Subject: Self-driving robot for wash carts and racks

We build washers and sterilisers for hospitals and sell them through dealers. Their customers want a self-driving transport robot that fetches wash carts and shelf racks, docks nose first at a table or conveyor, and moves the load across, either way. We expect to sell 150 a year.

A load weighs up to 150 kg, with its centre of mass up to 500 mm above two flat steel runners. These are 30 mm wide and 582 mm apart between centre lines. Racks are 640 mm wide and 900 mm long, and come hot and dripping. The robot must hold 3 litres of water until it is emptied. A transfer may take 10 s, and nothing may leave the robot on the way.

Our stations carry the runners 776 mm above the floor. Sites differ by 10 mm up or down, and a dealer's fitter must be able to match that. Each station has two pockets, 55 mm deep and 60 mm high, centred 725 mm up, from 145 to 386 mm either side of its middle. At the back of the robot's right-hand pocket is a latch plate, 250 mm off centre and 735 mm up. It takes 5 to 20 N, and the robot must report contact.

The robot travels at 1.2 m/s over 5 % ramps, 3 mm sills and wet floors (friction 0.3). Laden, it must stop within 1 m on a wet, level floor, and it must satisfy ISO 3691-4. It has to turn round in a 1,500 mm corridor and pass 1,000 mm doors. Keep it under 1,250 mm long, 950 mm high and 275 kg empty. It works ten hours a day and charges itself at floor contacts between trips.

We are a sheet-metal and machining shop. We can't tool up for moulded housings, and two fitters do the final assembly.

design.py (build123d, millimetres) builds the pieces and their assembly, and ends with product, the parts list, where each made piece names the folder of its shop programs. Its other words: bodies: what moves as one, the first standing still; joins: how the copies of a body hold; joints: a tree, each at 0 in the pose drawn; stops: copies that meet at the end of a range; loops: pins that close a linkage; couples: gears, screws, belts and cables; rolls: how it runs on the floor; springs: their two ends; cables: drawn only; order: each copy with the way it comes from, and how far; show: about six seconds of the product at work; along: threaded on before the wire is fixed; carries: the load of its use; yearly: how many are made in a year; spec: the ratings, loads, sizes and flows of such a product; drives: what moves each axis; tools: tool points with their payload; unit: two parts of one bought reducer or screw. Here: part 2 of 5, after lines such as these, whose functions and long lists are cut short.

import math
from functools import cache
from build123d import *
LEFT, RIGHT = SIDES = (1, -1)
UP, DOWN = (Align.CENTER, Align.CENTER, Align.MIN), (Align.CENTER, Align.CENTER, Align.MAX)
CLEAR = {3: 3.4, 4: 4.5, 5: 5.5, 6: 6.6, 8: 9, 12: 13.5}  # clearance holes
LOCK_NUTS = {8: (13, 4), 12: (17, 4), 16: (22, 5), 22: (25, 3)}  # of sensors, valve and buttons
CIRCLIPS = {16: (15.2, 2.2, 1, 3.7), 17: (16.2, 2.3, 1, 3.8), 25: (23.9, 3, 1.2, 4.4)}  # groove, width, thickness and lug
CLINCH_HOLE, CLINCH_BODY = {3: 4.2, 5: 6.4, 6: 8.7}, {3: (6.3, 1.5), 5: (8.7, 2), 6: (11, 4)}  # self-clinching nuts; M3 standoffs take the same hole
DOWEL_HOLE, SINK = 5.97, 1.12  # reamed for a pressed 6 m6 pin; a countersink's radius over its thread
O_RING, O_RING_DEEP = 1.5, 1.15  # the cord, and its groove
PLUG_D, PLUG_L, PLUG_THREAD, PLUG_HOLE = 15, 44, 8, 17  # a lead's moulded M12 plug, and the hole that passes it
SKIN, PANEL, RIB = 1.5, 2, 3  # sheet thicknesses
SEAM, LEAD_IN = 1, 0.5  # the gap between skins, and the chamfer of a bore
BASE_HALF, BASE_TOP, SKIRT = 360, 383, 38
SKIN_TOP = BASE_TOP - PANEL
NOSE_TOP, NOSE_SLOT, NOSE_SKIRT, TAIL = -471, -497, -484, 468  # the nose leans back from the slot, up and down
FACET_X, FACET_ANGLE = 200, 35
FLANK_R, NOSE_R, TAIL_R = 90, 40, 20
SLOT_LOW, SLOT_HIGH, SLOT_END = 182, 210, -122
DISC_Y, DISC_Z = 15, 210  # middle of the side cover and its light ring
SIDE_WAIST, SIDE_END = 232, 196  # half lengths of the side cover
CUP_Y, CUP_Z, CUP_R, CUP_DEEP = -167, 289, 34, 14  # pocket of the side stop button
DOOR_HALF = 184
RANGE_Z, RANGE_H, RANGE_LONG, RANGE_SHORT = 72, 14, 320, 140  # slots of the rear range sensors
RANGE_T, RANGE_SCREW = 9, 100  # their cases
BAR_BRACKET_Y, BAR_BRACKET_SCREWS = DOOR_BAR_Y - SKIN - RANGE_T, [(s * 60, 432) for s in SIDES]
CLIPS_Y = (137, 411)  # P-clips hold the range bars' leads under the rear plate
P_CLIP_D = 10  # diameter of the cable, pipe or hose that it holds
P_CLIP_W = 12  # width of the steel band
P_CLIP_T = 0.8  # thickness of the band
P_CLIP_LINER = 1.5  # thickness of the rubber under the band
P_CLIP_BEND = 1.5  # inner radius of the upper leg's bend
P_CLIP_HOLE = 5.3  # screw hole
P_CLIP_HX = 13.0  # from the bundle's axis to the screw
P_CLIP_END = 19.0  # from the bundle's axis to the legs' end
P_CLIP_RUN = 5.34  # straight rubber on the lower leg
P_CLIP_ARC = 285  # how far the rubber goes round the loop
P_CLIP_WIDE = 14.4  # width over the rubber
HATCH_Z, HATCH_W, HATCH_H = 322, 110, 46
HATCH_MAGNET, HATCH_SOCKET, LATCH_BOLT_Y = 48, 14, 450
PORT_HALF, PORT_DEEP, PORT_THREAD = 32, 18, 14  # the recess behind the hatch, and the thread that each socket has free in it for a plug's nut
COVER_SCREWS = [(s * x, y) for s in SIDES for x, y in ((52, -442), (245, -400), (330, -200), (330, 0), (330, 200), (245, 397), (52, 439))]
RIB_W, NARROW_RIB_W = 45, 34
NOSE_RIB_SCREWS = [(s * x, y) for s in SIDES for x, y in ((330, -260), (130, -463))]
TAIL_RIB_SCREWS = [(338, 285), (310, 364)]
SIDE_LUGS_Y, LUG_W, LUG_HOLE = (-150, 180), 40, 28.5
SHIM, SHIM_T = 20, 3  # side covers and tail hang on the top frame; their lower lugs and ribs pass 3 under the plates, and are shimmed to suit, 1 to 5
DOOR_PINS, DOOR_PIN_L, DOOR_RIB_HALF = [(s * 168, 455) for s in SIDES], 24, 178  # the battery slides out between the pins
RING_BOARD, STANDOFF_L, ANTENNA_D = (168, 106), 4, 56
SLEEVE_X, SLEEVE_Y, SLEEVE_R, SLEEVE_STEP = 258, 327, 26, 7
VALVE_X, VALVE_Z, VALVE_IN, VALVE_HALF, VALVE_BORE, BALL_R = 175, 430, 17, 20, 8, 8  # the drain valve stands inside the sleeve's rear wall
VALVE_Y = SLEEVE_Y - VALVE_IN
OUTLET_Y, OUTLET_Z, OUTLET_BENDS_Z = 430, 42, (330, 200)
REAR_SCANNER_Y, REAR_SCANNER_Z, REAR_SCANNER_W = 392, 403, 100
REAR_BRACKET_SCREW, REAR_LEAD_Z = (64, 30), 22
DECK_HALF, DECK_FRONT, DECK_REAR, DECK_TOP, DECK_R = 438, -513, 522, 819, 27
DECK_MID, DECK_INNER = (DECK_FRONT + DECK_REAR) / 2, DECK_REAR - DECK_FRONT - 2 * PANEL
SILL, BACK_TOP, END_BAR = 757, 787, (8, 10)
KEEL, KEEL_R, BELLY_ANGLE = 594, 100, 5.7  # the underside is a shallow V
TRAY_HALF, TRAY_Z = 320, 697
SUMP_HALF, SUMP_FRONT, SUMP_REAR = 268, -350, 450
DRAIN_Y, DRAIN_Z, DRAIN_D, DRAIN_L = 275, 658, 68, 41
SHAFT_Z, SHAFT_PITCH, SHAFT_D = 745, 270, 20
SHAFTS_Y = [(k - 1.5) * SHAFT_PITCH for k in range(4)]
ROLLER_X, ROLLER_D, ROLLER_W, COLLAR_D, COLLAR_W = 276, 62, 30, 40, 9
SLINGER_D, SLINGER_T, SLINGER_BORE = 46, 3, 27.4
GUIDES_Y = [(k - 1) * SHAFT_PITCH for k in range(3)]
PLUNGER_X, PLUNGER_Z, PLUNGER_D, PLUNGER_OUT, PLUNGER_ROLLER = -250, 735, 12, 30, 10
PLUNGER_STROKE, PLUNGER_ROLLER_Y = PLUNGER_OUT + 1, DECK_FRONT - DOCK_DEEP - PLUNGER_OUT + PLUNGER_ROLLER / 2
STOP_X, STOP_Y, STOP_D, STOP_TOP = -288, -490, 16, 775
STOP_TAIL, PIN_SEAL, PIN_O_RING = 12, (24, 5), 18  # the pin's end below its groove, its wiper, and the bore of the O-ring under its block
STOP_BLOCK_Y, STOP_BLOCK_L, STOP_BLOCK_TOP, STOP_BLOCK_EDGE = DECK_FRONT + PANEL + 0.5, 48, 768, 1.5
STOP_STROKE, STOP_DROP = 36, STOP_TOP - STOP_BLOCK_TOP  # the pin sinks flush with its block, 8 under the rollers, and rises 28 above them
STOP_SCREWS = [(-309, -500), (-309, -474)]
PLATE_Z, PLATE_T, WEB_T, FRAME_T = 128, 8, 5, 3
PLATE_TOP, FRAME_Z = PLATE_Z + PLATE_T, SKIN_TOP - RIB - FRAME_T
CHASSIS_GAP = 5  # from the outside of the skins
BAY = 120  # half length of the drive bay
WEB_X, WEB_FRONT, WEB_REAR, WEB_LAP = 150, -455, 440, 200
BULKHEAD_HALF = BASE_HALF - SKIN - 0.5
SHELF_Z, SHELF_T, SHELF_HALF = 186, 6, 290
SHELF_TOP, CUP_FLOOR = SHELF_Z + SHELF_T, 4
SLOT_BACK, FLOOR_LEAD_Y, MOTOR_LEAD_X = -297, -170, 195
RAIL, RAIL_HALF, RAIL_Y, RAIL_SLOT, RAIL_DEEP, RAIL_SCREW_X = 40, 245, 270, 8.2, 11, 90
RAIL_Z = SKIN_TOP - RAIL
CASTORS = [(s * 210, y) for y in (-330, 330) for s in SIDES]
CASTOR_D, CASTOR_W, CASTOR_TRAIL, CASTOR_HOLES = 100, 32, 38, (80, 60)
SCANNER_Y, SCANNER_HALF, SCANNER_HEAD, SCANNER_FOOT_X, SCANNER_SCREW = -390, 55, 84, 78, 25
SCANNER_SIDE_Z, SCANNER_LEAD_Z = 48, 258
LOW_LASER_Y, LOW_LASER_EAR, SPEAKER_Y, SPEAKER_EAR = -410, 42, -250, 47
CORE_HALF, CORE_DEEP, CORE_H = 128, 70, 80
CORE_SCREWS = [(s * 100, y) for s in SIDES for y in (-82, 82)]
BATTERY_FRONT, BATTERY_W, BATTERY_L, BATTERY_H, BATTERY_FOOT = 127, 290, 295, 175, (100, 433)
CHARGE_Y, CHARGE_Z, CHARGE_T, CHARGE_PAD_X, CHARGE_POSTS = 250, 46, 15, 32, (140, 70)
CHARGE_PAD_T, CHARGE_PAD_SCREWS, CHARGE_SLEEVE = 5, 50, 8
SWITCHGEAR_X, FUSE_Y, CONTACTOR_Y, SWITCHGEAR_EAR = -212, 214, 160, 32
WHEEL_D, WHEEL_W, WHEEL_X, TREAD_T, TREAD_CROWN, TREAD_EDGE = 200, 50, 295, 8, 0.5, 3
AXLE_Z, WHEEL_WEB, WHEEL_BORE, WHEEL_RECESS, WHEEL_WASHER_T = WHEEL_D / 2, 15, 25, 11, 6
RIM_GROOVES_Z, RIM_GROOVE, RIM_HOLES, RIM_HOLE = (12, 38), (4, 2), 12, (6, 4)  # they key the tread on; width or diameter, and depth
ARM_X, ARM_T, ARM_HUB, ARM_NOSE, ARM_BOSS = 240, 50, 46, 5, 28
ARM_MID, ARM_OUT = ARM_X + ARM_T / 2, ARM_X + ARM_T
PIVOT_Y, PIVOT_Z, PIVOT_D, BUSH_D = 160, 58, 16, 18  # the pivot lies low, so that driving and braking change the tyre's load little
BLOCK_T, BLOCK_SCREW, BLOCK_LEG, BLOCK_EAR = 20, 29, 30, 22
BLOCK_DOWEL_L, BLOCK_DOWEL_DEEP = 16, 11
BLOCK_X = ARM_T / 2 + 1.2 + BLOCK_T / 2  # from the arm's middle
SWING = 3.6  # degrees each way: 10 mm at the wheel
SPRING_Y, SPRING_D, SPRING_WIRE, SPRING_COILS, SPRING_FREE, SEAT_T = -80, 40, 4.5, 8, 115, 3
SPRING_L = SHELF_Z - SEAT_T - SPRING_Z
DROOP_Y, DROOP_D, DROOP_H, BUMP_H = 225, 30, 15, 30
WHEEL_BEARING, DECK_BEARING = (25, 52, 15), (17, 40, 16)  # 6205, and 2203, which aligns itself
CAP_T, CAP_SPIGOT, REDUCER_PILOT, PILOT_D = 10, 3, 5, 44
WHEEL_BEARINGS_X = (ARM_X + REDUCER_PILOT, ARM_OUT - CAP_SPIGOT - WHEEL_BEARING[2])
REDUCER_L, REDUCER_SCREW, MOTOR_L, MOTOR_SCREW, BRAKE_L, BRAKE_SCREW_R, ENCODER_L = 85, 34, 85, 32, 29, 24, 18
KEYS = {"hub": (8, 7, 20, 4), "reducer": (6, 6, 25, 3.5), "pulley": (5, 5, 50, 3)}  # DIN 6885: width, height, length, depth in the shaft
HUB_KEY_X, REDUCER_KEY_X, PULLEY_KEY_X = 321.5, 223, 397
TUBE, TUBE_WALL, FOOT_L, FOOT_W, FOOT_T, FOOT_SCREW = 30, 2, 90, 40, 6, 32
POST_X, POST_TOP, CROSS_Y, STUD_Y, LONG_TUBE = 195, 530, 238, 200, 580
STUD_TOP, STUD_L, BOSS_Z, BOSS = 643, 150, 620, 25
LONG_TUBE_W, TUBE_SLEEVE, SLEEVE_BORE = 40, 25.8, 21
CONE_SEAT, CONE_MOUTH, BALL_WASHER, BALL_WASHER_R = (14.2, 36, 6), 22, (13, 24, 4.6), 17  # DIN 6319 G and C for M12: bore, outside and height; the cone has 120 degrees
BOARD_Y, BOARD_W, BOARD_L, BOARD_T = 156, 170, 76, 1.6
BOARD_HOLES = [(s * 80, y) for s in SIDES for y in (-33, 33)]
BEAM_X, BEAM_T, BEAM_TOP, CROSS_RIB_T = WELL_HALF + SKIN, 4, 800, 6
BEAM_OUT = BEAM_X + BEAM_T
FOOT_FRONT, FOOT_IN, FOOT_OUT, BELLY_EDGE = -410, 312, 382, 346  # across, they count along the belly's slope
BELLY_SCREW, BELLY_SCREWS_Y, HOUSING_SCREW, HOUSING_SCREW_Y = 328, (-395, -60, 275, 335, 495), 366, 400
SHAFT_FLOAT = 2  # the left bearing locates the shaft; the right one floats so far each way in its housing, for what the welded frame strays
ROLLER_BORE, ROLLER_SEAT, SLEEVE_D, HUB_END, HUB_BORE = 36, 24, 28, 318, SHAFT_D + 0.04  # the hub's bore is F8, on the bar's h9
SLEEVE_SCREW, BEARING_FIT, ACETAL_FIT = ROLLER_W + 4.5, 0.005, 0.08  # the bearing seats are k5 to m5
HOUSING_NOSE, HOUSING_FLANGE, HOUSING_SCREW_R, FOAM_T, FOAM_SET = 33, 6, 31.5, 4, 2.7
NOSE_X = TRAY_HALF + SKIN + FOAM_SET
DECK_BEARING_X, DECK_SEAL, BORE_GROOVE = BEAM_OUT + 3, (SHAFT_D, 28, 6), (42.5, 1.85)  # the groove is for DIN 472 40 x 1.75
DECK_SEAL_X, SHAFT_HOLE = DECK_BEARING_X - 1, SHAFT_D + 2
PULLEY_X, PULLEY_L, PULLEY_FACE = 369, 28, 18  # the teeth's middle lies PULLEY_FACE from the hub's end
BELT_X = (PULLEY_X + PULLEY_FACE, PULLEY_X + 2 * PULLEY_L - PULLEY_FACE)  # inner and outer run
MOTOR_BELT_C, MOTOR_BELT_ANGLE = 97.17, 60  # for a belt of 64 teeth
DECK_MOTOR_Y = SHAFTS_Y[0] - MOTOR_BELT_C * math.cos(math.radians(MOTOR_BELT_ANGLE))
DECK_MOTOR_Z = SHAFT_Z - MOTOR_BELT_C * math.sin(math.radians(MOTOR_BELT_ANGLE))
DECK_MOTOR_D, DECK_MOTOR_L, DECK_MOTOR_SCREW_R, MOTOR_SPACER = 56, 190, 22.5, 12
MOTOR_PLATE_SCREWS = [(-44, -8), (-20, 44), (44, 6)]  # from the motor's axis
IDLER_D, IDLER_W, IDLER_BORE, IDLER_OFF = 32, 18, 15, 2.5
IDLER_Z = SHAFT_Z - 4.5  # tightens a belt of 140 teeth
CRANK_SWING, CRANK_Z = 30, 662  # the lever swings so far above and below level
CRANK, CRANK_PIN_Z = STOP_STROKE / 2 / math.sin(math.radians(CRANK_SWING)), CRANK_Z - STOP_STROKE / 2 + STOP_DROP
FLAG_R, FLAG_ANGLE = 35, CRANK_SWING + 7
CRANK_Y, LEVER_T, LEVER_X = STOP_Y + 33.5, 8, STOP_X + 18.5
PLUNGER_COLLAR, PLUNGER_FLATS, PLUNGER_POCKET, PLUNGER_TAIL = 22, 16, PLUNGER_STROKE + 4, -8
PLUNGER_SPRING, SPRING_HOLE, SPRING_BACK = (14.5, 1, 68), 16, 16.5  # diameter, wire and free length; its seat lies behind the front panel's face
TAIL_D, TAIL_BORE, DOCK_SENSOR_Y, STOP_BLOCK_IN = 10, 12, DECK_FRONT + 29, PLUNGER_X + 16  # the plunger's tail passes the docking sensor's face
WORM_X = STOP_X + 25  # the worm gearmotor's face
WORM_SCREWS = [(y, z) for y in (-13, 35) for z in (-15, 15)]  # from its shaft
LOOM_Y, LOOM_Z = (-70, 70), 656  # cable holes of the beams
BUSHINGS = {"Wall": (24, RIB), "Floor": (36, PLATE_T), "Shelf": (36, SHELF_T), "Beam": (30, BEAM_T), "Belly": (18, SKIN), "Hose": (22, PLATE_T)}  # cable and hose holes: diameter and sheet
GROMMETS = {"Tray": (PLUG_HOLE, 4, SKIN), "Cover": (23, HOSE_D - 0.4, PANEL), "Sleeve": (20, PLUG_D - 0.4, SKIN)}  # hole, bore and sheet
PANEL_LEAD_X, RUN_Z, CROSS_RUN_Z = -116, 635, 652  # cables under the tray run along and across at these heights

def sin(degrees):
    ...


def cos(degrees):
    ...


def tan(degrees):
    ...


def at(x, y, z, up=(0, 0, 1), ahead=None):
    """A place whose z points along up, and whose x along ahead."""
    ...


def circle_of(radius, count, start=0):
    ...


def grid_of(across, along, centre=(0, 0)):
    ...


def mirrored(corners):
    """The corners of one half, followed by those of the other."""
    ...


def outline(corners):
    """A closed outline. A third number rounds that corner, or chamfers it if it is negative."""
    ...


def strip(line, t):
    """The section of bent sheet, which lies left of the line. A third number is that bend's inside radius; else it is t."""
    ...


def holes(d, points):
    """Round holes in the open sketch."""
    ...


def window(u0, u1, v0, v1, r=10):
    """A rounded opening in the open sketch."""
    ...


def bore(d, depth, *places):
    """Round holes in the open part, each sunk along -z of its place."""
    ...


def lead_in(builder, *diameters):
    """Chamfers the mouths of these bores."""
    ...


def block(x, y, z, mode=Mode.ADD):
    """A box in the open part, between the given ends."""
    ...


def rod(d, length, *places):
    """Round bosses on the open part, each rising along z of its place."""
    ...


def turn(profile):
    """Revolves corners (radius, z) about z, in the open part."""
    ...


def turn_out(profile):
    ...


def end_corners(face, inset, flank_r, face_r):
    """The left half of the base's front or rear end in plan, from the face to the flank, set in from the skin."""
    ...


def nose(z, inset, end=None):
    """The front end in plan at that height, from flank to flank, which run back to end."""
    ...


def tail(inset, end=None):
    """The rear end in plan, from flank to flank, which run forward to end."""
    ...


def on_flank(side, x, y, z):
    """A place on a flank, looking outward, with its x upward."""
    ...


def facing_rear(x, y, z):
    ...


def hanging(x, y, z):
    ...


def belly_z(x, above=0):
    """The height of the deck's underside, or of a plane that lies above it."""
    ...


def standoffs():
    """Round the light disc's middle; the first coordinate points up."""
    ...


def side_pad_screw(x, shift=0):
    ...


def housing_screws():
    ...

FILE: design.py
def stop_block_top():
    """The block's raised part in plan: its ends in x and in y."""
    return (STOP_X - 28, STOP_X + 24), (STOP_BLOCK_Y, STOP_BLOCK_Y + STOP_BLOCK_L)


def make_stop_block():
    """Guides the stop pin under a wiper, and holds the plunger's spring and sensor; three O-rings seal it to the tray, from which z counts."""
    (across, along), step, top = stop_block_top(), SILL - TRAY_Z, STOP_BLOCK_TOP - TRAY_Z
    tail, sensor = at(PLUNGER_X, STOP_BLOCK_Y, PLUNGER_Z - TRAY_Z, (0, -1, 0)), on_flank(LEFT, STOP_BLOCK_IN, DOCK_SENSOR_Y, PLUNGER_Z - TRAY_Z)
    with BuildPart() as guide:
        block((across[0], STOP_BLOCK_IN), along, (0, step))
        block(across, along, (step, top))
        chamfer(guide.edges().group_by(Axis.Z)[-1], STOP_BLOCK_EDGE)
        bore(STOP_D, top, (STOP_X, STOP_Y, top))
        bore(*PIN_SEAL, (STOP_X, STOP_Y, top))
        chamfer(guide.edges().filter_by(GeomType.CIRCLE).sort_by(Axis.Z)[-1], LEAD_IN)
        bore(TAIL_BORE, STOP_BLOCK_L, tail)
        bore(SPRING_HOLE, DECK_FRONT + SPRING_BACK - STOP_BLOCK_Y, tail)
        bore(11, 18, sensor)
        bore(12, 15, sensor)  # tapped M12 x 1
        bore(5, 16, *[hanging(x, y, 0) for x, y in STOP_SCREWS])  # tapped M5
        bore(9.5, O_RING_DEEP, *[hanging(x, y, 0) for x, y in STOP_SCREWS])
        bore(PIN_O_RING + 2 * O_RING + 0.5, O_RING_DEEP, hanging(STOP_X, STOP_Y, 0))
    return guide.part


def make_stop_pin():
    """Of one diameter, so that neither a runner nor a finger gets under it. z counts from the middle of the groove that the crank pin runs in."""
    r, top = STOP_D / 2 - 0.04, STOP_TOP - CRANK_PIN_Z
    with BuildPart() as pin:
        turn([(0, -STOP_TAIL), (r, -STOP_TAIL, -0.8), (r, top, -1), (0, top)])
        block((1, STOP_D), (-STOP_D, STOP_D), (-3.05, 3.05), Mode.SUBTRACT)
    return pin.part


def make_plunger():
    """z points forward from the front panel's face. Its collar ends both ways; its tail covers the sensor over the last 10 mm of the stroke."""
    r, collar, axle = PLUNGER_D / 2 - 0.04, PLUNGER_COLLAR / 2, DECK_FRONT - PLUNGER_ROLLER_Y
    with BuildPart() as plunger:
        turn([(0, PLUNGER_TAIL), (TAIL_D / 2, PLUNGER_TAIL, -0.5), (TAIL_D / 2, PLUNGER_STROKE), (collar, PLUNGER_STROKE), (collar, PLUNGER_POCKET), (r, PLUNGER_POCKET),
              (r, axle + 4, -1), (0, axle + 4)])
        for s in SIDES:
            block((-collar, collar), (s * PLUNGER_FLATS / 2, s * collar), (PLUNGER_STROKE, PLUNGER_POCKET), Mode.SUBTRACT)
        block((-PLUNGER_D, PLUNGER_D), (-2.6, 2.6), (axle - 6, axle + 4), Mode.SUBTRACT)
        bore(3, 2 * PLUNGER_D, facing_rear(0, PLUNGER_D, axle))
    return plunger.part


def make_plunger_roller():
    with BuildPart() as roller:
        turn([(1.6, -2.5), (PLUNGER_ROLLER / 2, -2.5, -0.5), (PLUNGER_ROLLER / 2, 2.5, -0.5), (1.6, 2.5)])
    return roller.part


def make_deck_shaft():
    """In one piece from bearing to bearing."""
    journal, _, width = DECK_BEARING
    groove, _, clip, _ = CIRCLIPS[journal]
    r, seat, end = SHAFT_D / 2, journal / 2 + BEARING_FIT, PULLEY_X + 2 * PULLEY_L

    def bearing_seat(z):
        """Shoulder, seat and circlip groove."""
        return [(r, z, -0.3), (seat, z), (seat, z + width), (groove / 2, z + width), (groove / 2, z + width + clip + 0.1), (journal / 2, z + width + clip + 0.1)]

    floating = DECK_BEARING_X + SHAFT_FLOAT
    idle = bearing_seat(floating) + [(journal / 2, floating + width + 4, -0.6), (0, floating + width + 4)]
    driven = bearing_seat(DECK_BEARING_X) + [(journal / 2, PULLEY_X, -0.4), (6.99, PULLEY_X), (6.99, end, -0.6), (0, end)]
    with BuildPart() as shaft:
        turn([(u, -z, *rest) for u, z, *rest in idle[::-1]] + driven)
        keyway("pulley", 7, PULLEY_KEY_X)
    return shaft.part


def make_roller_hub():
    """Collar, knurled seat for the roller, and sleeve; two set screws hold it on the shaft. z counts from the roller's inner face."""
    r, end = HUB_BORE / 2, HUB_END - ROLLER_X
    seat, sleeve = (ROLLER_BORE + ACETAL_FIT) / 2, SLEEVE_D / 2
    with BuildPart() as hub:
        turn([(r, -COLLAR_W, -0.5), (COLLAR_D / 2, -COLLAR_W, -0.5), (COLLAR_D / 2, 0), (seat, 0), (seat, ROLLER_SEAT, -0.8), (sleeve, ROLLER_SEAT), (sleeve, end, -0.5), (r, end, -0.8)])
        bore(5, COLLAR_D / 2, at(-COLLAR_D / 2, 0, -COLLAR_W / 2, (-1, 0, 0)))  # tapped M5
        bore(4, COLLAR_D / 2, at(COLLAR_D / 2, 0, SLEEVE_SCREW, (1, 0, 0)))  # tapped M4
    return hub.part


def make_slinger():
    """Stretched over the hub's sleeve; it throws drips off the shaft's hole in the tray."""
    return ring(SLINGER_BORE, SLINGER_D, SLINGER_T)


def make_roller():
    """The sleeve screw stands in a hole of its neck: it drives and holds the roller when a hot rack has eased the fit."""
    neck, step, inner = HUB_END - ROLLER_X - SLINGER_T, ROLLER_SEAT + 0.5, SLEEVE_D / 2 + 0.1
    with BuildPart() as roller:
        turn([(ROLLER_BORE / 2, 0, -0.8), (ROLLER_D / 2, 0, -1), (ROLLER_D / 2, ROLLER_W, -1), (COLLAR_D / 2, ROLLER_W), (COLLAR_D / 2, neck, -0.5), (inner, neck), (inner, step),
              (ROLLER_BORE / 2, step)])
        bore(4.1, COLLAR_D / 2, at(COLLAR_D / 2, 0, SLEEVE_SCREW, (1, 0, 0)))
    return roller.part


def rim_holes():
    """The mouths of the holes round the wheel's rim, looking outward."""
    return [at(x, y, WHEEL_W / 2, (x, y, 0), (0, 0, 1)) for x, y in circle_of(WHEEL_D / 2 - TREAD_T, RIM_HOLES, 180 / RIM_HOLES)]


def rim_grooves():
    """The sections of the grooves round the wheel's rim."""
    r, (wide, deep) = WHEEL_D / 2 - TREAD_T, RIM_GROOVE
    return [[(r - deep, z - wide / 2), (r, z - wide / 2), (r, z + wide / 2), (r - deep, z + wide / 2)] for z in RIM_GROOVES_Z]


def make_wheel_hub():
    """z counts outward from the wheel's inner face. The rim is blasted and primed; its grooves and holes key the tread on."""
    r, (width, height, _, deep) = WHEEL_D / 2 - TREAD_T, KEYS["hub"]
    seat, floor = WHEEL_BORE / 2, WHEEL_W - WHEEL_RECESS
    with BuildPart() as hub:
        turn([(r - 10, 0, -1), (r, 0), (r, WHEEL_W), (20, WHEEL_W, -1), (20, floor), (seat, floor, -LEAD_IN), (seat, WHEEL_WEB, -LEAD_IN), (r - 10, WHEEL_WEB)])
        for groove in rim_grooves():
            turn_out(groove)
        bore(*RIM_HOLE, *rim_holes())
        block((0, seat - deep + height + 0.3), (-width / 2, width / 2), (WHEEL_WEB, floor), Mode.SUBTRACT)
    return hub.part


def make_tread(stock=0):
    """Moulded with some stock onto the hub, which the mould centres by its bore, and then turned true."""
    r, rim = WHEEL_D / 2 + stock, WHEEL_D / 2 - TREAD_T
    with BuildPart() as tread:
        turn([(rim, 0), (r - TREAD_CROWN, 0, TREAD_EDGE), (r, WHEEL_W / 2), (r - TREAD_CROWN, WHEEL_W, TREAD_EDGE), (rim, WHEEL_W)])
        for groove in rim_grooves():
            turn(groove)
        rod(*RIM_HOLE, *[mouth * Pos(0, 0, -RIM_HOLE[1]) for mouth in rim_holes()])
    return tread.part


def make_stop_button_body(size):
    """The yellow collar of a stop button, and its M22 x 1.5 barrel."""
    collar = size + 4 + 0.5 * (size - 30)
    with BuildPart() as body:
        turn([(0, -12), (11, -12, -0.6), (11, 0), (collar / 2, 0), (collar / 2, 2), (11, 4.5), (11, 7), (9, 7), (9, -2), (0, -2)])
    return body.part


def make_stop_button_head(size):
    stem = [(0, 3), (8.9, 3), (8.9, 8)]
    with BuildPart() as head:
        turn(stem + ([(11, 8), (15.5, 19, 1.5), (14, 22, 1), (0, 22.5)] if size == 30 else [(size / 2, 10, 1), (size / 2, 16, 3), (0, 19)]))
    return head.part


# ---------------------------------------------------------------- ribs and lugs, welded inside the skins


def flat(corners, t, *drilled):
    """A flat piece on z = 0 with holes, given as (diameter, points)."""
    with BuildPart() as plate:
        with BuildSketch():
            add(outline(corners))
            for d, points in drilled:
                holes(d, points)
        extrude(amount=t)
    return plate.part


def make_front_top_rib():
    end = DISC_Y - SIDE_END - 3
    return flat(nose(SKIN_TOP, SKIN + 0.05, end) + nose(SKIN_TOP, SKIN + RIB_W, end)[::-1], RIB, (CLEAR[6], [p for p in COVER_SCREWS if p[1] < 0]))


def make_front_low_rib():
    end, z = DISC_Y - SIDE_WAIST, PLATE_Z - RIB
    return flat(nose(z, SKIN + 0.05, end) + nose(z, SKIN + RIB_W, end)[::-1], RIB, (CLEAR[5], NOSE_RIB_SCREWS))


def make_rear_top_rib():
    """Joins both rear skins over the door, where its tongue shows."""
    end, inset = 184, SKIN + 0.05
    outer = tail(inset, end)
    tongue = mirrored([(DOOR_HALF, TAIL - inset), (DOOR_HALF, TAIL)])
    with BuildPart() as rib:
        with BuildSketch():
            add(outline(outer[:3] + tongue + outer[3:] + tail(SKIN + RIB_W, end)[::-1]))
            holes(CLEAR[6], [p for p in COVER_SCREWS if p[1] > 0])
            latch_window()
        extrude(amount=RIB)
    return rib.part


def latch_window():
    window(-10.8, 10.8, LATCH_BOLT_Y - 3.6, LATCH_BOLT_Y + 3.6, 0.5)


def make_rear_low_rib():
    start, run = DISC_Y + SIDE_WAIST, 95
    edges = []
    for inset in (SKIN + 0.05, SKIN + NARROW_RIB_W):
        x, y, r = end_corners(TAIL, inset, TAIL_R, TAIL_R)[1]
        reach = run - inset * tan(45 - FACET_ANGLE / 2)
        edges.append([(x, start), (x, y, r), (x - reach * cos(FACET_ANGLE), y + reach * sin(FACET_ANGLE))])
    return flat(edges[0] + edges[1][::-1], RIB, (CLEAR[5], TAIL_RIB_SCREWS))


def make_door_rib():
    """Drops over two pins of the chassis. Unlatched, the door leans out until it binds on them, and stays until it is lifted off."""
    return flat(mirrored([(DOOR_RIB_HALF, TAIL - SKIN), (DOOR_RIB_HALF, TAIL - 23, 3)]), RIB, (CLEAR[6], DOOR_PINS))


def make_lug():
    """Its hole lies at the origin, its welded edge toward +x."""
    half = [(-12, LUG_W / 4, 5), (LUG_HOLE, LUG_W / 2)]
    return flat(half + [(x, -y, *r) for x, y, *r in half[::-1]], RIB, (CLEAR[6], [(0, 0)]))


def make_port_plate():
    """A hat section behind the service hatch: a magnet in each flange, and the service and brake release sockets in M12 x 1 threads of its floor."""
    with BuildPart() as plate:
        extrude(Plane.XZ * strip(mirrored([(HATCH_W / 2 + 15, 0), (PORT_HALF, 0), (PORT_HALF, -PORT_DEEP)]), RIB), HATCH_H / 2 + 12, both=True)
        bore(10.1, RIB, *ears(0, 0, HATCH_MAGNET))
        bore(12, RIB, *[(x, y, -PORT_DEEP) for x, y in ears(0, 0, HATCH_SOCKET)])
    return plate.part


# ---------------------------------------------------------------- chassis, one weldment; holes of a thread's size are tapped


def castor_screws(way):
    return [p for castor in CASTORS if castor[1] * way > 0 for p in grid_of(*CASTOR_HOLES, castor)]


def side_lugs(y):
    return [(s * (BASE_HALF - SKIN - LUG_HOLE), y) for s in SIDES]


def ears(x, y, reach):
    return [(x + s * reach, y) for s in SIDES]


def block_screws(side):
    return grid_of(2 * BLOCK_X, 2 * BLOCK_SCREW, (side * ARM_MID, PIVOT_Y))


def block_dowels():
    return [dowel for s in SIDES for dowel in ears(s * ARM_MID, PIVOT_Y, BLOCK_X)]


def scanner_screws():
    return grid_of(2 * SCANNER_FOOT_X, 2 * SCANNER_SCREW, (0, SCANNER_Y))


def make_front_plate():
    with BuildPart() as plate:
        with BuildSketch():
            add(outline(nose(PLATE_Z, CHASSIS_GAP, -BAY)))
            holes(8, castor_screws(-1))
            holes(6, side_lugs(SIDE_LUGS_Y[0]))
            holes(5, NOSE_RIB_SCREWS + ears(0, LOW_LASER_Y, LOW_LASER_EAR) + ears(0, SPEAKER_Y, SPEAKER_EAR))
            holes(BUSHINGS["Floor"][0], [(0, FLOOR_LEAD_Y)])
            window(-120, 120, -368, -315)
            for s in SIDES:
                window(s * 178, s * 300, -262, -150)
        extrude(amount=PLATE_T)
    return plate.part


def make_rear_plate():
    with BuildPart() as plate:
        with BuildSketch():
            add(outline(tail(CHASSIS_GAP, BAY)))
            holes(8, castor_screws(1) + block_screws(LEFT) + block_screws(RIGHT) + ears(0, DROOP_Y, ARM_MID))
            holes(6, side_lugs(SIDE_LUGS_Y[1]) + ears(0, BATTERY_FOOT[1], BATTERY_FOOT[0]) + grid_of(*CHARGE_POSTS, (0, CHARGE_Y)))
            holes(DOWEL_HOLE, DOOR_PINS + block_dowels())
            holes(BUSHINGS["Hose"][0], [(VALVE_X, OUTLET_Y)])
            window(-50, 50, 150, 400)
            holes(5, BAR_BRACKET_SCREWS + [(P_CLIP_HX, y) for y in CLIPS_Y])
            holes(5, [(s * x, y) for s in SIDES for x, y in TAIL_RIB_SCREWS] + ears(SWITCHGEAR_X, FUSE_Y, SWITCHGEAR_EAR) + ears(SWITCHGEAR_X, CONTACTOR_Y, SWITCHGEAR_EAR))
        extrude(amount=PLATE_T)
    return plate.part


def make_web():
    """Runs fore and aft: an arch over the drives, jaws round the scanner's slot, notches for the load rails, and a window that passes the core unit."""
    lap, arch, notch, seat = BAY + WEB_T + 0.1, SHELF_TOP, RAIL / 2 + 0.5, RAIL_Z - PLATE_T
    under = mirrored([(-lap, PLATE_TOP), (-lap, WEB_LAP), (0.1 - BAY, WEB_LAP), (0.1 - BAY, arch)])
    over = mirrored([(RAIL_Y + notch, FRAME_Z), (RAIL_Y + notch, seat), (RAIL_Y - notch, seat), (RAIL_Y - notch, FRAME_Z)])
    jaws = [(WEB_FRONT, SLOT_HIGH + RIB), (SLOT_BACK, SLOT_HIGH + RIB), (SLOT_BACK, SLOT_LOW - RIB), (WEB_FRONT, SLOT_LOW - RIB)]
    with BuildPart() as web:
        with BuildSketch(Plane.YZ):
            add(outline([(WEB_FRONT, PLATE_TOP), *under, (WEB_REAR, PLATE_TOP), (WEB_REAR, FRAME_Z), *over, (WEB_FRONT, FRAME_Z), *jaws]))
            for opening in ((-425, -325, 245, 345), (-230, -148, 240, 345), (-100, 100, 205, 345), (150, 232, 170, 345), (305, 405, 170, 335)):
                window(*opening, 15)
        extrude(amount=WEB_T / 2, both=True)
    return web.part

def make_bulkhead():
    """Stands across, slotted for the webs."""
    slot = WEB_T / 2 + 0.1
    half = [(BULKHEAD_HALF, PLATE_TOP), (BULKHEAD_HALF, FRAME_Z), (WEB_X + slot, FRAME_Z), (WEB_X + slot, WEB_LAP), (WEB_X - slot, WEB_LAP), (WEB_X - slot, FRAME_Z)]
    with BuildPart() as bulkhead:
        with BuildSketch(Plane.XZ):
            add(outline(mirrored(half)))
            window(-115, 115, 212, 348, 15)
            for s in SIDES:
                window(s * 183, s * 310, 238, 345, 15)
        extrude(amount=WEB_T / 2, both=True)
    return bulkhead.part


def make_shelf():
    """Roofs the drive bay: it carries the core unit, and the springs and bump stops bear under it."""
    with BuildPart() as shelf:
        with BuildSketch():
            Rectangle(2 * SHELF_HALF, 2 * BAY)
            holes(6, ears(0, 0, ARM_MID) + ears(0, SPRING_Y, ARM_MID))
            holes(5, CORE_SCREWS)
            holes(BUSHINGS["Shelf"][0], ears(0, 0, MOTOR_LEAD_X))
            window(-88, 88, 91, 114, 8)
        extrude(amount=SHELF_T)
    return shelf.part


def make_slot_plate():
    """Lines the scanner's slot, above and below."""
    end, notch = -BAY - WEB_T, WEB_X + WEB_T / 2 + 0.1
    return flat(nose(SLOT_LOW, SKIN + 1, end) + mirrored([(notch, end), (notch, SLOT_BACK)]), RIB, (SCANNER_HEAD + 4, [(0, SCANNER_Y)]), (CLINCH_HOLE[5], scanner_screws()))


def make_scanner_wall():
    half = WEB_X - WEB_T / 2
    return flat(mirrored([(half, PLATE_TOP), (half, 290)]), RIB, (BUSHINGS["Wall"][0], [(0, SCANNER_LEAD_Z)]))


def make_button_backing():
    """Takes a blow on a side stop button off its cup; x counts along the robot, y up."""
    back, front = -BAY - WEB_T, CUP_Y - CUP_R - 10
    return flat([(front, SLOT_HIGH + RIB), (back, SLOT_HIGH + RIB), (back, FRAME_Z), (front, FRAME_Z)], RIB, (50, [(CUP_Y, CUP_Z)]))


def make_rail_seat():
    return flat(mirrored([(RAIL_HALF, -RAIL / 2, 2), (RAIL_HALF, RAIL / 2, 2)]), PLATE_T, (8, ears(0, 0, RAIL_SCREW_X)))


def make_top_frame():
    with BuildPart() as frame:
        with BuildSketch():
            add(outline(nose(SKIN_TOP, CHASSIS_GAP) + tail(CHASSIS_GAP)))
            holes(CLINCH_HOLE[6], COVER_SCREWS)
            holes(16, ears(0, BATTERY_FOOT[1], BATTERY_FOOT[0]))  # for the driver
            holes(GROMMETS["Cover"][0] + 3, [(VALVE_X, VALVE_Y)])
            latch_window()
            window(-CORE_HALF - 12, CORE_HALF + 12, -102, 102)
            for way in SIDES:
                window(-RAIL_HALF - 2, RAIL_HALF + 2, way * (RAIL_Y - RAIL / 2 - 2), way * (RAIL_Y + RAIL / 2 + 2), 2)
                window(-128, 128, way * 142, way * 230)
                window(-128, 128, way * 312, way * 419.5)
                window(way * 168, way * 305, -102, 102)
                for s in SIDES:
                    window(s * 168, s * 305, way * 142, way * 230)
        extrude(amount=FRAME_T)
    return frame.part


def rail_slot():
    """One T-slot of the 40 x 40 slot 8 profile, opening toward +v."""
    top = RAIL / 2
    return mirrored([(RAIL_SLOT / 2, top), (RAIL_SLOT / 2, top - 4.3), (10, top - 4.3), (10, top - 7.6), (6.8, top - RAIL_DEEP)])


def rail_section():
    side = [(RAIL / 2, RAIL / 2 - 2), (RAIL / 2 - 2, RAIL / 2), *rail_slot()]
    return [(u * cos(a) - v * sin(a), u * sin(a) + v * cos(a)) for a in (0, 90, 180, 270) for u, v in side]


def make_load_rail():
    with BuildPart() as rail:
        with BuildSketch(Plane.YZ):
            add(outline(rail_section()))
            holes(6.8, [(0, 0)])
        extrude(amount=RAIL_HALF, both=True)
        tops = [(x, y, RAIL / 2) for x, y in ears(0, 0, RAIL_SCREW_X)]
        bore(CLEAR[8], RAIL, *tops)
        bore(13.5, 5, *tops)
    return rail.part


def make_scanner_bracket():
    """The scanner hangs between two of these, head down; x points away from it."""
    with BuildPart() as bracket:
        extrude(Plane.XZ * strip([(0, 62), (0, 0), (SCANNER_FOOT_X - SCANNER_HALF + 10, 0)], RIB), SCANNER_SCREW + 12, both=True)
        bore(CLEAR[5], RIB, *[(SCANNER_FOOT_X - SCANNER_HALF, s * SCANNER_SCREW, RIB) for s in SIDES])
        bore(CLEAR[5], RIB, *[on_flank(LEFT, RIB, s * SCANNER_SCREW, SCANNER_SIDE_Z) for s in SIDES])
    return bracket.part


def make_range_bar_bracket():
    """Hangs under the rear plate, behind the battery door; the hole in its web passes the bar's plug."""
    with BuildPart() as bracket:
        extrude(Plane.YZ * strip([(BAR_BRACKET_Y, RANGE_Z - 16), (BAR_BRACKET_Y, PLATE_Z), (BAR_BRACKET_SCREWS[0][1] - 10, PLATE_Z)], PANEL), RANGE_SCREW + 15, both=True)
        bore(CLEAR[5], PANEL, *[(x, y, PLATE_Z) for x, y in BAR_BRACKET_SCREWS])
        bore(CLEAR[4], PANEL, *[facing_rear(s * RANGE_SCREW, BAR_BRACKET_Y, RANGE_Z) for s in SIDES])
        bore(PLUG_HOLE, PANEL, facing_rear(0, BAR_BRACKET_Y, RANGE_Z))
    return bracket.part


def make_charge_block():
    """Insulates the two charging pads from the chassis."""
    with BuildPart() as carrier:
        with BuildSketch():
            RectangleRounded(CHARGE_POSTS[0] + 24, CHARGE_POSTS[1] + 30, 8)
            holes(CLEAR[6], grid_of(*CHARGE_POSTS))
            holes(CHARGE_SLEEVE + 0.3, grid_of(2 * CHARGE_PAD_X, CHARGE_PAD_SCREWS))
        extrude(amount=CHARGE_T)
    return carrier.part


def make_charge_pad():
    with BuildPart() as pad:
        with BuildSketch():
            RectangleRounded(36, CHARGE_PAD_SCREWS + 36, 6)
        extrude(amount=CHARGE_PAD_T)
        with Locations(*[(0, s * CHARGE_PAD_SCREWS / 2, CHARGE_PAD_T) for s in SIDES]):
            CounterSinkHole(CLEAR[5] / 2, 5 * SINK, counter_sink_angle=90)
    return pad.part


def spacer(outside, inside, length, edge=0.4):
    with BuildPart() as sleeve:
        turn([(inside / 2, 0), (outside / 2, 0, -edge), (outside / 2, length, -edge), (inside / 2, length)])
    return sleeve.part


def make_charge_sleeve():
    """Carries the current and the screw's clamp from pad to cable lug, past the plastic."""
    return spacer(CHARGE_SLEEVE, 5.2, CHARGE_T)


def make_charge_post():
    return spacer(16, CLEAR[6], PLATE_Z - CHARGE_Z - CHARGE_T)


# ---------------------------------------------------------------- wheel drive


def arm_outline():
    """The swing arm in y and z, from the axle: a nose for the spring, the hub, the low pivot, and a tail that rises to the droop stop."""
    pivot, front, end = PIVOT_Z - AXLE_Z, SPRING_Y - SPRING_D / 2 - 4, DROOP_Y + DROOP_D / 2 + 2
    tail_top = pivot + (PLATE_Z - DROOP_H - PIVOT_Z) * cos(SWING) - (DROOP_Y - PIVOT_Y) * sin(SWING)
    return [(front, ARM_NOSE, 4), (front, -14, 8), (-ARM_HUB, -ARM_HUB, 12), (PIVOT_Y + 12, pivot - BUSH_D, 20), (end, tail_top - 14, 6), (end, tail_top, 3),
            (DROOP_Y - DROOP_D + 5, tail_top, 12), (PIVOT_Y - 5, pivot + ARM_BOSS, 30), (ARM_HUB, ARM_HUB, 12), (-ARM_HUB, ARM_HUB, 10), (-ARM_HUB, ARM_NOSE, 12)]


def make_swing_arm():
    """The same piece serves both sides: its bore goes right through, and reducer and cap close it."""
    with BuildPart() as arm:
        with BuildSketch(Plane.YZ):
            add(outline(arm_outline()))
            holes(WHEEL_BEARING[1], [(0, 0)])
            holes(BUSH_D, [(PIVOT_Y, PIVOT_Z - AXLE_Z)])
            holes(CLEAR[6], grid_of(2 * REDUCER_SCREW, 2 * REDUCER_SCREW))
        extrude(amount=ARM_T / 2, both=True)
        lead_in(arm, WHEEL_BEARING[1], BUSH_D)
        bore(6, 15, (0, SPRING_Y, ARM_NOSE))  # tapped M6
    return arm.part


def make_pivot_block():
    """A T that hangs under the rear plate; z counts from the pivot. A dowel locates it, so that both wheels run parallel."""
    top, leg, ear = PLATE_Z - PIVOT_Z, BLOCK_LEG / 2, BLOCK_SCREW + 9
    with BuildPart() as lug:
        with BuildSketch(Plane.YZ):
            add(outline(mirrored([(leg, -leg, 10), (leg, top - BLOCK_EAR, 6.5), (ear, top - BLOCK_EAR), (ear, top)])))
            holes(PIVOT_D, [(0, 0)])
        extrude(amount=BLOCK_T / 2, both=True)
        lead_in(lug, PIVOT_D)
        bore(6, BLOCK_DOWEL_DEEP, (0, 0, top))
        chamfer(lug.edges().filter_by(GeomType.CIRCLE).sort_by(Axis.Z)[-1], LEAD_IN)
        bore(CLEAR[8], BLOCK_EAR, *[(0, s * BLOCK_SCREW, top) for s in SIDES])
    return lug.part


def make_pivot_pin():
    r, face = PIVOT_D / 2 - 0.02, BLOCK_X + BLOCK_T / 2
    half = [(0, face + 4), (r, face + 4, -0.8), (r, face + 1.1), (7.6, face + 1.1), (7.6, face), (r, face)]  # grooves for DIN 471 16 x 1
    with BuildPart() as pin:
        turn(half + [(u, -z, *rest) for u, z, *rest in half[::-1]])
    return pin.part


def make_spring_seat():
    spigot, rim = SPRING_D / 2 - SPRING_WIRE - 0.7, SPRING_D / 2 + 1
    with BuildPart() as seat:
        turn([(3.3, 0), (rim, 0, -0.4), (rim, SEAT_T, -0.4), (spigot, SEAT_T), (spigot, 14, -1.5), (5.5, 14), (5.5, 6), (3.3, 6)])
    return seat.part


def coil_spring(outside, wire, length):
    with BuildPart() as spring:
        rod(outside, length)
        bore(outside - 2 * wire, length, (0, 0, length))
    return spring.part


def make_wheel_spring():
    return coil_spring(SPRING_D, SPRING_WIRE, SPRING_L)


def make_plunger_spring():
    return coil_spring(*PLUNGER_SPRING[:2], SPRING_BACK + PLUNGER_STROKE)


def keyway(key, r, z):
    """Cuts the seat of a DIN 6885 key in the open shaft, on its +x side."""
    width, _, length, deep = KEYS[key]
    with BuildSketch(Plane((r - deep, 0, z), (0, 0, 1), (1, 0, 0))) as slot:
        SlotOverall(length, width)
    extrude(slot.sketch, 2 * deep, mode=Mode.SUBTRACT)


def make_wheel_shaft():
    """z counts from the arm's inner face: reducer end, bearing seats, seal land, wheel seat."""
    groove, collar, hub = REDUCER_PILOT - 1.3, ARM_T - CAP_SPIGOT, WHEEL_X + WHEEL_WEB - ARM_X
    end = WHEEL_X + WHEEL_W - WHEEL_RECESS - 0.5 - ARM_X
    with BuildPart() as shaft:
        turn([(0, -32), (9.99, -32, -0.8), (9.99, 1), (12.5, 1, -0.6), (12.5, groove), (11.95, groove), (11.95, REDUCER_PILOT), (12.5 + BEARING_FIT, REDUCER_PILOT),
              (12.5 + BEARING_FIT, collar),
              (15, collar, -0.8), (15, hub, -0.3), (12.49, hub), (12.49, end, -0.6), (4, end), (4, end - 20), (0, end - 20)])  # the end is tapped M8
        keyway("reducer", 10, REDUCER_KEY_X - ARM_X)
        keyway("hub", 12.5, HUB_KEY_X - ARM_X)
    return shaft.part


def make_bearing_spacer():
    return spacer(WHEEL_BEARING[1] - 0.2, 45, WHEEL_BEARINGS_X[1] - WHEEL_BEARINGS_X[0] - WHEEL_BEARING[2])


def make_seal_cap():
    """Its spigot holds the outer bearing; a 30 x 47 x 7 seal sits in its face."""
    spigot = WHEEL_BEARING[1] / 2 - 0.03
    with BuildPart() as cap:
        turn([(PILOT_D / 2, -CAP_SPIGOT), (spigot, -CAP_SPIGOT, -0.5), (spigot, 0), (56, 0, -0.5), (56, CAP_T, -0.5), (23.5, CAP_T, -0.8), (23.5, CAP_T - 7.5),
              (PILOT_D / 2, CAP_T - 7.5)])
        bore(CLEAR[6], CAP_T, *[(x, y, CAP_T) for x, y in grid_of(2 * REDUCER_SCREW, 2 * REDUCER_SCREW)])
    return cap.part


def make_wheel_washer():
    return spacer(36, CLEAR[8], WHEEL_WASHER_T)


# ---------------------------------------------------------------- pedestal frame


def tube(length, wide=TUBE):
    """Square or rectangular tube along z."""
    with BuildPart() as piece:
        with BuildSketch():
            RectangleRounded(TUBE, wide, 2 * TUBE_WALL)
            RectangleRounded(TUBE - 2 * TUBE_WALL, wide - 2 * TUBE_WALL, TUBE_WALL, mode=Mode.SUBTRACT)
        extrude(amount=length / 2, both=True)
    return piece.part


def make_post():
    return tube(POST_TOP - SKIN_TOP - FOOT_T)


def make_cross_tube():
    return tube(2 * POST_X - LONG_TUBE_W)


def make_long_tube():
    with BuildPart() as bar:
        add(tube(LONG_TUBE, LONG_TUBE_W))
        bore(TUBE_SLEEVE + 0.2, TUBE, *[on_flank(LEFT, TUBE / 2, 0, s * STUD_Y) for s in SIDES])
    return bar.part


def make_tube_sleeve():
    """Keeps a stud's nuts from crushing the tube. It is chamfered for its two welds, which are dressed flush under the cone seats."""
    return spacer(TUBE_SLEEVE, SLEEVE_BORE, TUBE, 1.2)


def make_post_foot():
    return flat(mirrored([(FOOT_L / 2, -FOOT_W / 2, 4), (FOOT_L / 2, FOOT_W / 2, 4)]), FOOT_T, (CLEAR[8], ears(0, 0, FOOT_SCREW)), (6, [(0, 0)]))


def make_rear_scanner_bracket():
    """y counts from the sleeve's rear face, z from the scanner's base."""
    middle = REAR_SCANNER_Y - SLEEVE_Y
    with BuildPart() as bracket:
        extrude(Plane.YZ * strip([(0, 46), (0, -RIB), (middle + 45, -RIB)], RIB), REAR_BRACKET_SCREW[0] + 11, both=True)
        bore(CLEAR[5], RIB, *[(x, y, 0) for x, y in ears(0, middle, 30)])
        bore(CLEAR[5], RIB, *[facing_rear(s * REAR_BRACKET_SCREW[0], RIB, REAR_BRACKET_SCREW[1]) for s in SIDES])
        bore(GROMMETS["Sleeve"][0] + 4, RIB, facing_rear(0, RIB, REAR_LEAD_Z))
    return bracket.part


def make_deck_board():
    with BuildPart() as board:
        with BuildSketch():
            RectangleRounded(BOARD_W, BOARD_L, 3)
            holes(3.2, BOARD_HOLES)
        extrude(amount=BOARD_T)
    return board.part


def make_ring_board():
    with BuildPart() as board:
        with BuildSketch():
            Circle(RING_BOARD[0] / 2)
            holes(RING_BOARD[1], [(0, 0)])
            holes(3.2, standoffs())
        extrude(amount=BOARD_T)
    return board.part


# ---------------------------------------------------------------- deck frame and drive


def housing_screws_at(y):
    return [(y + v, SHAFT_Z + u) for u, v in circle_of(HOUSING_SCREW_R, 3, 180)]


def motor_plate_screws():
    return [(DECK_MOTOR_Y + y, DECK_MOTOR_Z + z) for y, z in MOTOR_PLATE_SCREWS]


def idler_screws():
    return [(y - IDLER_OFF, IDLER_Z) for y in GUIDES_Y]


def make_beam():
    """Both sides take the same beam; holes of a thread's size are tapped."""
    front, rear, low, notch = DECK_FRONT + PANEL, DECK_REAR - PANEL, belly_z(BEAM_OUT, SKIN + BEAM_T), DECK_MOTOR_D / 2 + 2
    arch = [(DECK_MOTOR_Y + s * notch, *z) for s, z in ((-1, (low,)), (-1, (DECK_MOTOR_Z + notch, 22)), (1, (DECK_MOTOR_Z + notch, 22)), (1, (low,)))]
    with BuildPart() as beam:
        with BuildSketch(Plane.YZ):
            add(outline([(front, low), *arch, (rear, low), (rear, BEAM_TOP), (front, BEAM_TOP)]))
            holes(HOUSING_NOSE + 0.3, [(y, SHAFT_Z) for y in SHAFTS_Y])
            holes(4, [p for y in SHAFTS_Y for p in housing_screws_at(y)] + [tuple(side_pad_screw(0).position)[1:]])
            holes(CLINCH_HOLE[6], idler_screws() + motor_plate_screws())
            holes(BUSHINGS["Beam"][0], [(y, LOOM_Z) for y in LOOM_Y])
        extrude(amount=BEAM_T / 2, both=True)
    return beam.part


def make_beam_foot():
    """Lies under a beam, parallel to the belly; x counts up the slope."""
    screws = [(BELLY_SCREW, y) for y in BELLY_SCREWS_Y] + [(HOUSING_SCREW, DECK_MID + y) for y in housing_screws()]
    return flat([(FOOT_IN, FOOT_FRONT, 3), (FOOT_OUT, FOOT_FRONT, 3), (FOOT_OUT, DECK_REAR - PANEL), (FOOT_IN, DECK_REAR - PANEL)], BEAM_T, (4, screws))


def make_cross_rib():
    """Spans from beam to beam under the sump; the bosses of two levelling studs are welded to its face."""
    under, cheek = lambda x: belly_z(x, SKIN + BEAM_T), SUMP_HALF + SKIN + 1
    half = [(0, under(0), KEEL_R), (BEAM_X, under(BEAM_X)), (BEAM_X, TRAY_Z - SKIN), (cheek, TRAY_Z - SKIN), (cheek, DRAIN_Z - 2, 1)]
    with BuildPart() as rib:
        with BuildSketch(Plane.XZ):
            add(outline(mirrored(half)))
            window(-130, 130, RUN_Z - 9, RUN_Z + 9, 6)
        extrude(amount=CROSS_RIB_T / 2, both=True)
    return rib.part


def make_stud_boss():
    with BuildPart() as boss:
        Box(BOSS, BOSS, BOSS, align=UP)
        bore(12, BOSS, (0, 0, BOSS))  # tapped M12
    return boss.part


def make_bearing_housing():
    """z counts from the beam's outer face. The lip seal sits close to the bearing, where the shaft runs truest; both seats are bored from the same end."""
    nose_end, seat, seal = NOSE_X - BEAM_OUT, DECK_BEARING_X - BEAM_OUT, DECK_SEAL_X - DECK_SEAL[2] - BEAM_OUT
    r, clip, (groove, wide), hole = DECK_BEARING[1] / 2, seat + DECK_BEARING[2], BORE_GROOVE, SHAFT_HOLE / 2
    end, relief = clip + 5.7, seat - 0.5
    with BuildPart() as housing:
        turn([(hole, nose_end, -0.5), (HOUSING_NOSE / 2, nose_end, -0.5), (HOUSING_NOSE / 2, 0), (38, 0, -0.4), (38, HOUSING_FLANGE, -0.4), (26, HOUSING_FLANGE),
              (26, end, -0.5), (r, end, -0.8), (r, clip + wide), (groove / 2, clip + wide), (groove / 2, clip), (r, clip), (r, seat), (r - 2.5, seat), (r - 2.5, relief),
              (DECK_SEAL[1] / 2, relief, -0.5), (DECK_SEAL[1] / 2, seal), (hole, seal)])
        bore(CLEAR[4], HOUSING_FLANGE, *[(x, y, HOUSING_FLANGE) for x, y in circle_of(HOUSING_SCREW_R, 3, 180)])
    return housing.part


def make_foam_ring():
    """Closed-cell, stuck to a bearing housing's nose; it is squeezed against the tray's wall."""
    return ring(SHAFT_HOLE + 2, HOUSING_NOSE - 0.2, FOAM_T)


def deck_motor_screws():
    return circle_of(DECK_MOTOR_SCREW_R, 4, 45)


def make_motor_plate():
    """Slides along the motor's belt to tighten it."""
    with BuildPart() as plate:
        with BuildSketch(Plane.YZ):
            add(outline([(-54, -27, 5), (28, -27, 5), (55, -10, 5), (55, 22, 5), (-8, 57, 5), (-32, 57, 5), (-54, 16, 5)]))
            holes(26.2, [(0, 0)])
            holes(CLEAR[5], deck_motor_screws())
            with Locations(*MOTOR_PLATE_SCREWS):
                SlotCenterToCenter(3, CLEAR[6], rotation=MOTOR_BELT_ANGLE, mode=Mode.SUBTRACT)
        extrude(amount=BEAM_T)
    return plate.part


def make_motor_spacer():
    return spacer(14, CLEAR[6], MOTOR_SPACER)


def idler_post(run):
    """An eccentric: a pin in its side hole turns it to tighten the belt, and its screw then clamps it."""
    shoulder = run - IDLER_W / 2 - BEAM_OUT
    with BuildPart() as post:
        turn([(0, 0), (10, 0, -0.4), (10, shoulder, -0.4), (IDLER_BORE / 2 - 0.01, shoulder), (IDLER_BORE / 2 - 0.01, shoulder + IDLER_W, -0.4), (0, shoulder + IDLER_W)])
        bore(CLEAR[6], shoulder + IDLER_W, (-IDLER_OFF, 0, shoulder + IDLER_W))
        bore(4, 7, at(10, 0, 20, (1, 0, 0)))
    return post.part


def make_short_idler_post():
    return idler_post(BELT_X[0])


def make_long_idler_post():
    return idler_post(BELT_X[1])


def stop_sensors():
    """In y and z: down, then up. Each lies beyond the lever's end of travel, so that it switches only just before it."""
    return [(CRANK_Y - FLAG_R * cos(FLAG_ANGLE), CRANK_Z + s * FLAG_R * sin(FLAG_ANGLE)) for s in (-1, 1)]


def make_stop_bracket():
    """Hangs under the tray on the stop block's screws; it carries the worm gearmotor and both sensors, and the lowered pin stands on its foot."""
    top, foot, front, rear = TRAY_Z - SKIN, CRANK_Z - STOP_STROKE / 2 - STOP_TAIL - RIB, DECK_FRONT + PANEL + 2, CRANK_Y + 44
    with BuildPart() as bracket:
        extrude(Plane.XZ.offset(-rear) * strip([(STOP_X - STOP_D / 2, foot), (WORM_X, foot), (WORM_X, top), (STOP_X - 30, top)], RIB), rear - front)
        with BuildSketch(Plane((STOP_X - 3, STOP_Y, top))):
            SlotCenterToCenter(6, STOP_D + 2)
        extrude(amount=-RIB, mode=Mode.SUBTRACT)
        bore(14, RIB, at(WORM_X, CRANK_Y, CRANK_Z, (1, 0, 0)))
        bore(CLEAR[5], RIB, *[(x, y, top) for x, y in STOP_SCREWS])
        bore(CLEAR[4], RIB, *[at(WORM_X, CRANK_Y + y, CRANK_Z + z, (1, 0, 0)) for y, z in WORM_SCREWS])
        bore(8, RIB, *[at(WORM_X, y, z, (1, 0, 0)) for y, z in stop_sensors()])  # tapped M8 x 1
    return bracket.part


def make_stop_lever():
    """Its bore has a flat, through which a set screw passes."""
    with BuildPart() as lever:
        with BuildSketch():
            add(outline([(-11, -11, 6), (CRANK + 7, -6, 5), (CRANK + 7, 6, 5), (-11, 11, 6)]))
            holes(8.1, [(0, 0)])
            with Locations((-3.05, 0)):
                Rectangle(2, 8, align=(Align.MAX, Align.CENTER))
            holes(DOWEL_HOLE, [(CRANK, 0)])
        extrude(amount=LEVER_T)
        bore(4, 8, at(-11, 0, LEVER_T / 2, (-1, 0, 0)))  # tapped M4
    return lever.part


# ---------------------------------------------------------------- standard parts


def hexagon(across, z0, z1, mode=Mode.ADD):
    with BuildSketch(Plane.XY.offset(z0)) as sketch:
        RegularPolygon(across / 2, 6, major_radius=False)
    extrude(sketch.sketch, z1 - z0, mode=mode)


@cache
def make_screw(standard, d, length):
    """Cap, button, countersunk and set screws; the shank points to -z."""
    r, key = d / 2, {3: 2, 4: 2.5, 5: 3, 6: 4, 8: 5}[d]
    cap, dome = {3: 2.75, 4: 3.5, 5: 4.25, 6: 5, 8: 6.5}[d], {3: 2.85, 4: 3.8, 5: 4.75, 6: 5.25, 8: 7}[d]
    head = {"ISO4762": [(r, 0), (cap, 0), (cap, d, -0.1 * d), (0, d)],
            "ISO7380": [(r, 0), (dome, 0), (dome, 0.08 * d), (0.78 * dome, 0.36 * d), (0.45 * dome, 0.55 * d), (0, 0.55 * d)],
            "ISO10642": [(r, -0.62 * d), (1.12 * d, 0), (0, 0)],
            "ISO4026": [(r, 0), (0, 0)]}[standard]
    top = head[-1][1]
    with BuildPart() as screw:
        turn([(0, -length), (r, -length, -0.1 * d), *head])
        hexagon(d / 2 if standard == "ISO4026" else key, top - 0.4 * d, top, Mode.SUBTRACT)
    return screw.part


def make_nut(d, series=LOCK_NUTS):
    across, high = series[d]
    with BuildPart() as nut:
        hexagon(across, 0, high)
        bore(d, high, (0, 0, high))
    return nut.part


def ring(inside, outside, high, edge=0):
    broken = [-edge] * bool(edge)
    with BuildPart() as part:
        turn([(r / 2, z, *broken) for r, z in ((inside, 0), (outside, 0), (outside, high), (inside, high))])
    return part.part


def dowel(d, length, edge=None):
    with BuildPart() as pin:
        turn([(0, 0), (d / 2, 0, -(edge or 0.1 * d)), (d / 2, length, -(edge or 0.1 * d)), (0, length)])
    return pin.part


def make_stud():
    with BuildPart() as stud:
        turn([(0, -STUD_L), (6, -STUD_L, -0.6), (6, 0), (0, 0)])
    return stud.part


def make_cone_seat():
    inside, outside, high = CONE_SEAT
    with BuildPart() as seat:
        turn([(inside / 2, 0), (outside / 2, 0), (outside / 2, high), (CONE_MOUTH / 2, high), (inside / 2, high - (CONE_MOUTH - inside) / 2 * tan(30))])
    return seat.part


def ball_centre():
    """The height of a spherical washer's centre over the back of its seat."""
    return CONE_SEAT[2] - CONE_MOUTH / 2 * tan(30) + BALL_WASHER_R / cos(30)


def washer_stack():
    """The height of a spherical washer in its seat."""
    return ball_centre() - math.sqrt(BALL_WASHER_R**2 - (BALL_WASHER[0] / 2) ** 2) + BALL_WASHER[2]


def make_ball_washer():
    """z counts from the back of its seat."""
    with BuildPart() as washer:
        with Locations((0, 0, ball_centre())):
            Sphere(BALL_WASHER_R)
        Cylinder(BALL_WASHER[1] / 2, washer_stack(), align=UP, mode=Mode.INTERSECT)
        bore(BALL_WASHER[0], washer_stack(), (0, 0, washer_stack()))
    return washer.part


def make_shim():
    """Its slot opens toward +x."""
    with BuildPart() as shim:
        with BuildSketch():
            RectangleRounded(SHIM, SHIM, 2)
            window(-3.5, SHIM, -3.5, 3.5, 3.4)
        extrude(amount=SHIM_T)
    return shim.part


def make_p_clip_band():
    r, b = P_CLIP_D / 2 + P_CLIP_LINER + P_CLIP_T / 2, P_CLIP_BEND + P_CLIP_T / 2  # to the middle of the band: the loop, the upper leg's bend
    zl, zu = r + P_CLIP_T / 2, 1.5 * P_CLIP_T + 0.2
    fall = math.asin((zl - zu - b) / (r + b))
    xb = (r + b) * math.cos(fall)
    deg = math.degrees(fall)
    with BuildPart() as band:
        with BuildLine(Plane.XZ) as path:
            Line((P_CLIP_END, P_CLIP_T / 2), (0, P_CLIP_T / 2))
            CenterArc((0, zl), r, -90, -270 - deg)
            CenterArc((xb, zu + b), b, 180 - deg, 90 + deg)
            Line((xb, zu), (P_CLIP_END, zu))
        with BuildSketch(Plane(origin=(P_CLIP_END, 0, P_CLIP_T / 2), x_dir=(0, 1, 0), z_dir=(-1, 0, 0))):
            Rectangle(P_CLIP_W, P_CLIP_T)
        sweep(path=path.line)
        with Locations((P_CLIP_HX, 0)):
            Cylinder(P_CLIP_HOLE / 2, 10, mode=Mode.SUBTRACT)
        fillet(band.edges().filter_by(Axis.Z).group_by(Axis.X)[-1], 0.4 * P_CLIP_W)  # the legs' rounded ends
    return band.part


def make_p_clip_liner():
    r = P_CLIP_D / 2 + P_CLIP_LINER  # the band's inside
    zl = r + P_CLIP_T
    with BuildPart() as liner:
        with BuildSketch(Plane.YZ) as channel:  # a channel that grips the band's edges
            with Locations((0, (P_CLIP_T + P_CLIP_LINER - 0.8) / 2)):
                Rectangle(P_CLIP_WIDE, P_CLIP_T + P_CLIP_LINER + 0.8)
            with Locations((0, P_CLIP_T / 2)):
                Rectangle(P_CLIP_W + 0.1, P_CLIP_T + 0.1, mode=Mode.SUBTRACT)
            with Locations((0, -0.5)):
                Rectangle(P_CLIP_W - 4, 1.2, mode=Mode.SUBTRACT)
        extrude(amount=P_CLIP_RUN)
        revolve(channel.sketch, axis=Axis((0, 0, zl), (0, 1, 0)), revolution_arc=P_CLIP_ARC)
        split(bisect_by=Plane.XY)  # the screw presses the lips flat on the face below
    return liner.part


def make_clinch_nut(d):
    across, high = CLINCH_BODY[d]
    with BuildPart() as nut:
        turn([(d / 2, -0.9), (CLINCH_HOLE[d] / 2, -0.9), (CLINCH_HOLE[d] / 2, 0), (across / 2, 0), (across / 2, high), (d / 2, high)])
    return nut.part


def make_nylon_insert_nut():
    """ISO 7040, M5."""
    with BuildPart() as nut:
        hexagon(8, 0, 4.7)
        rod(7.4, 6.2)
        bore(5, 6.2, (0, 0, 6.2))
    return nut.part

def make_spring_pin():
    """ISO 8752, 3 x 10, as it sits in its hole."""
    with BuildPart() as pin:
        turn([(0.9, -5), (1.5, -5, -0.3), (1.5, 5, -0.3), (0.9, 5)])
        block((-0.18, 0.18), (-2, 0), (-5, 5), Mode.SUBTRACT)
    return pin.part


def make_o_ring(inside):
    with BuildPart() as seal:
        Torus((inside + O_RING) / 2, O_RING / 2)
    return seal.part


def make_slot_nut():
    """For slot 8, M8; z = 0 is the rail's face."""
    with BuildPart() as nut:
        extrude(Plane.YZ * outline(mirrored([(3.9, -1.5), (3.9, -4.3), (9.5, -4.3), (9.5, -7.5), (6.6, -10.4)])), 10, both=True)
        bore(8, RAIL_DEEP, (0, 0, 0))
    return nut.part
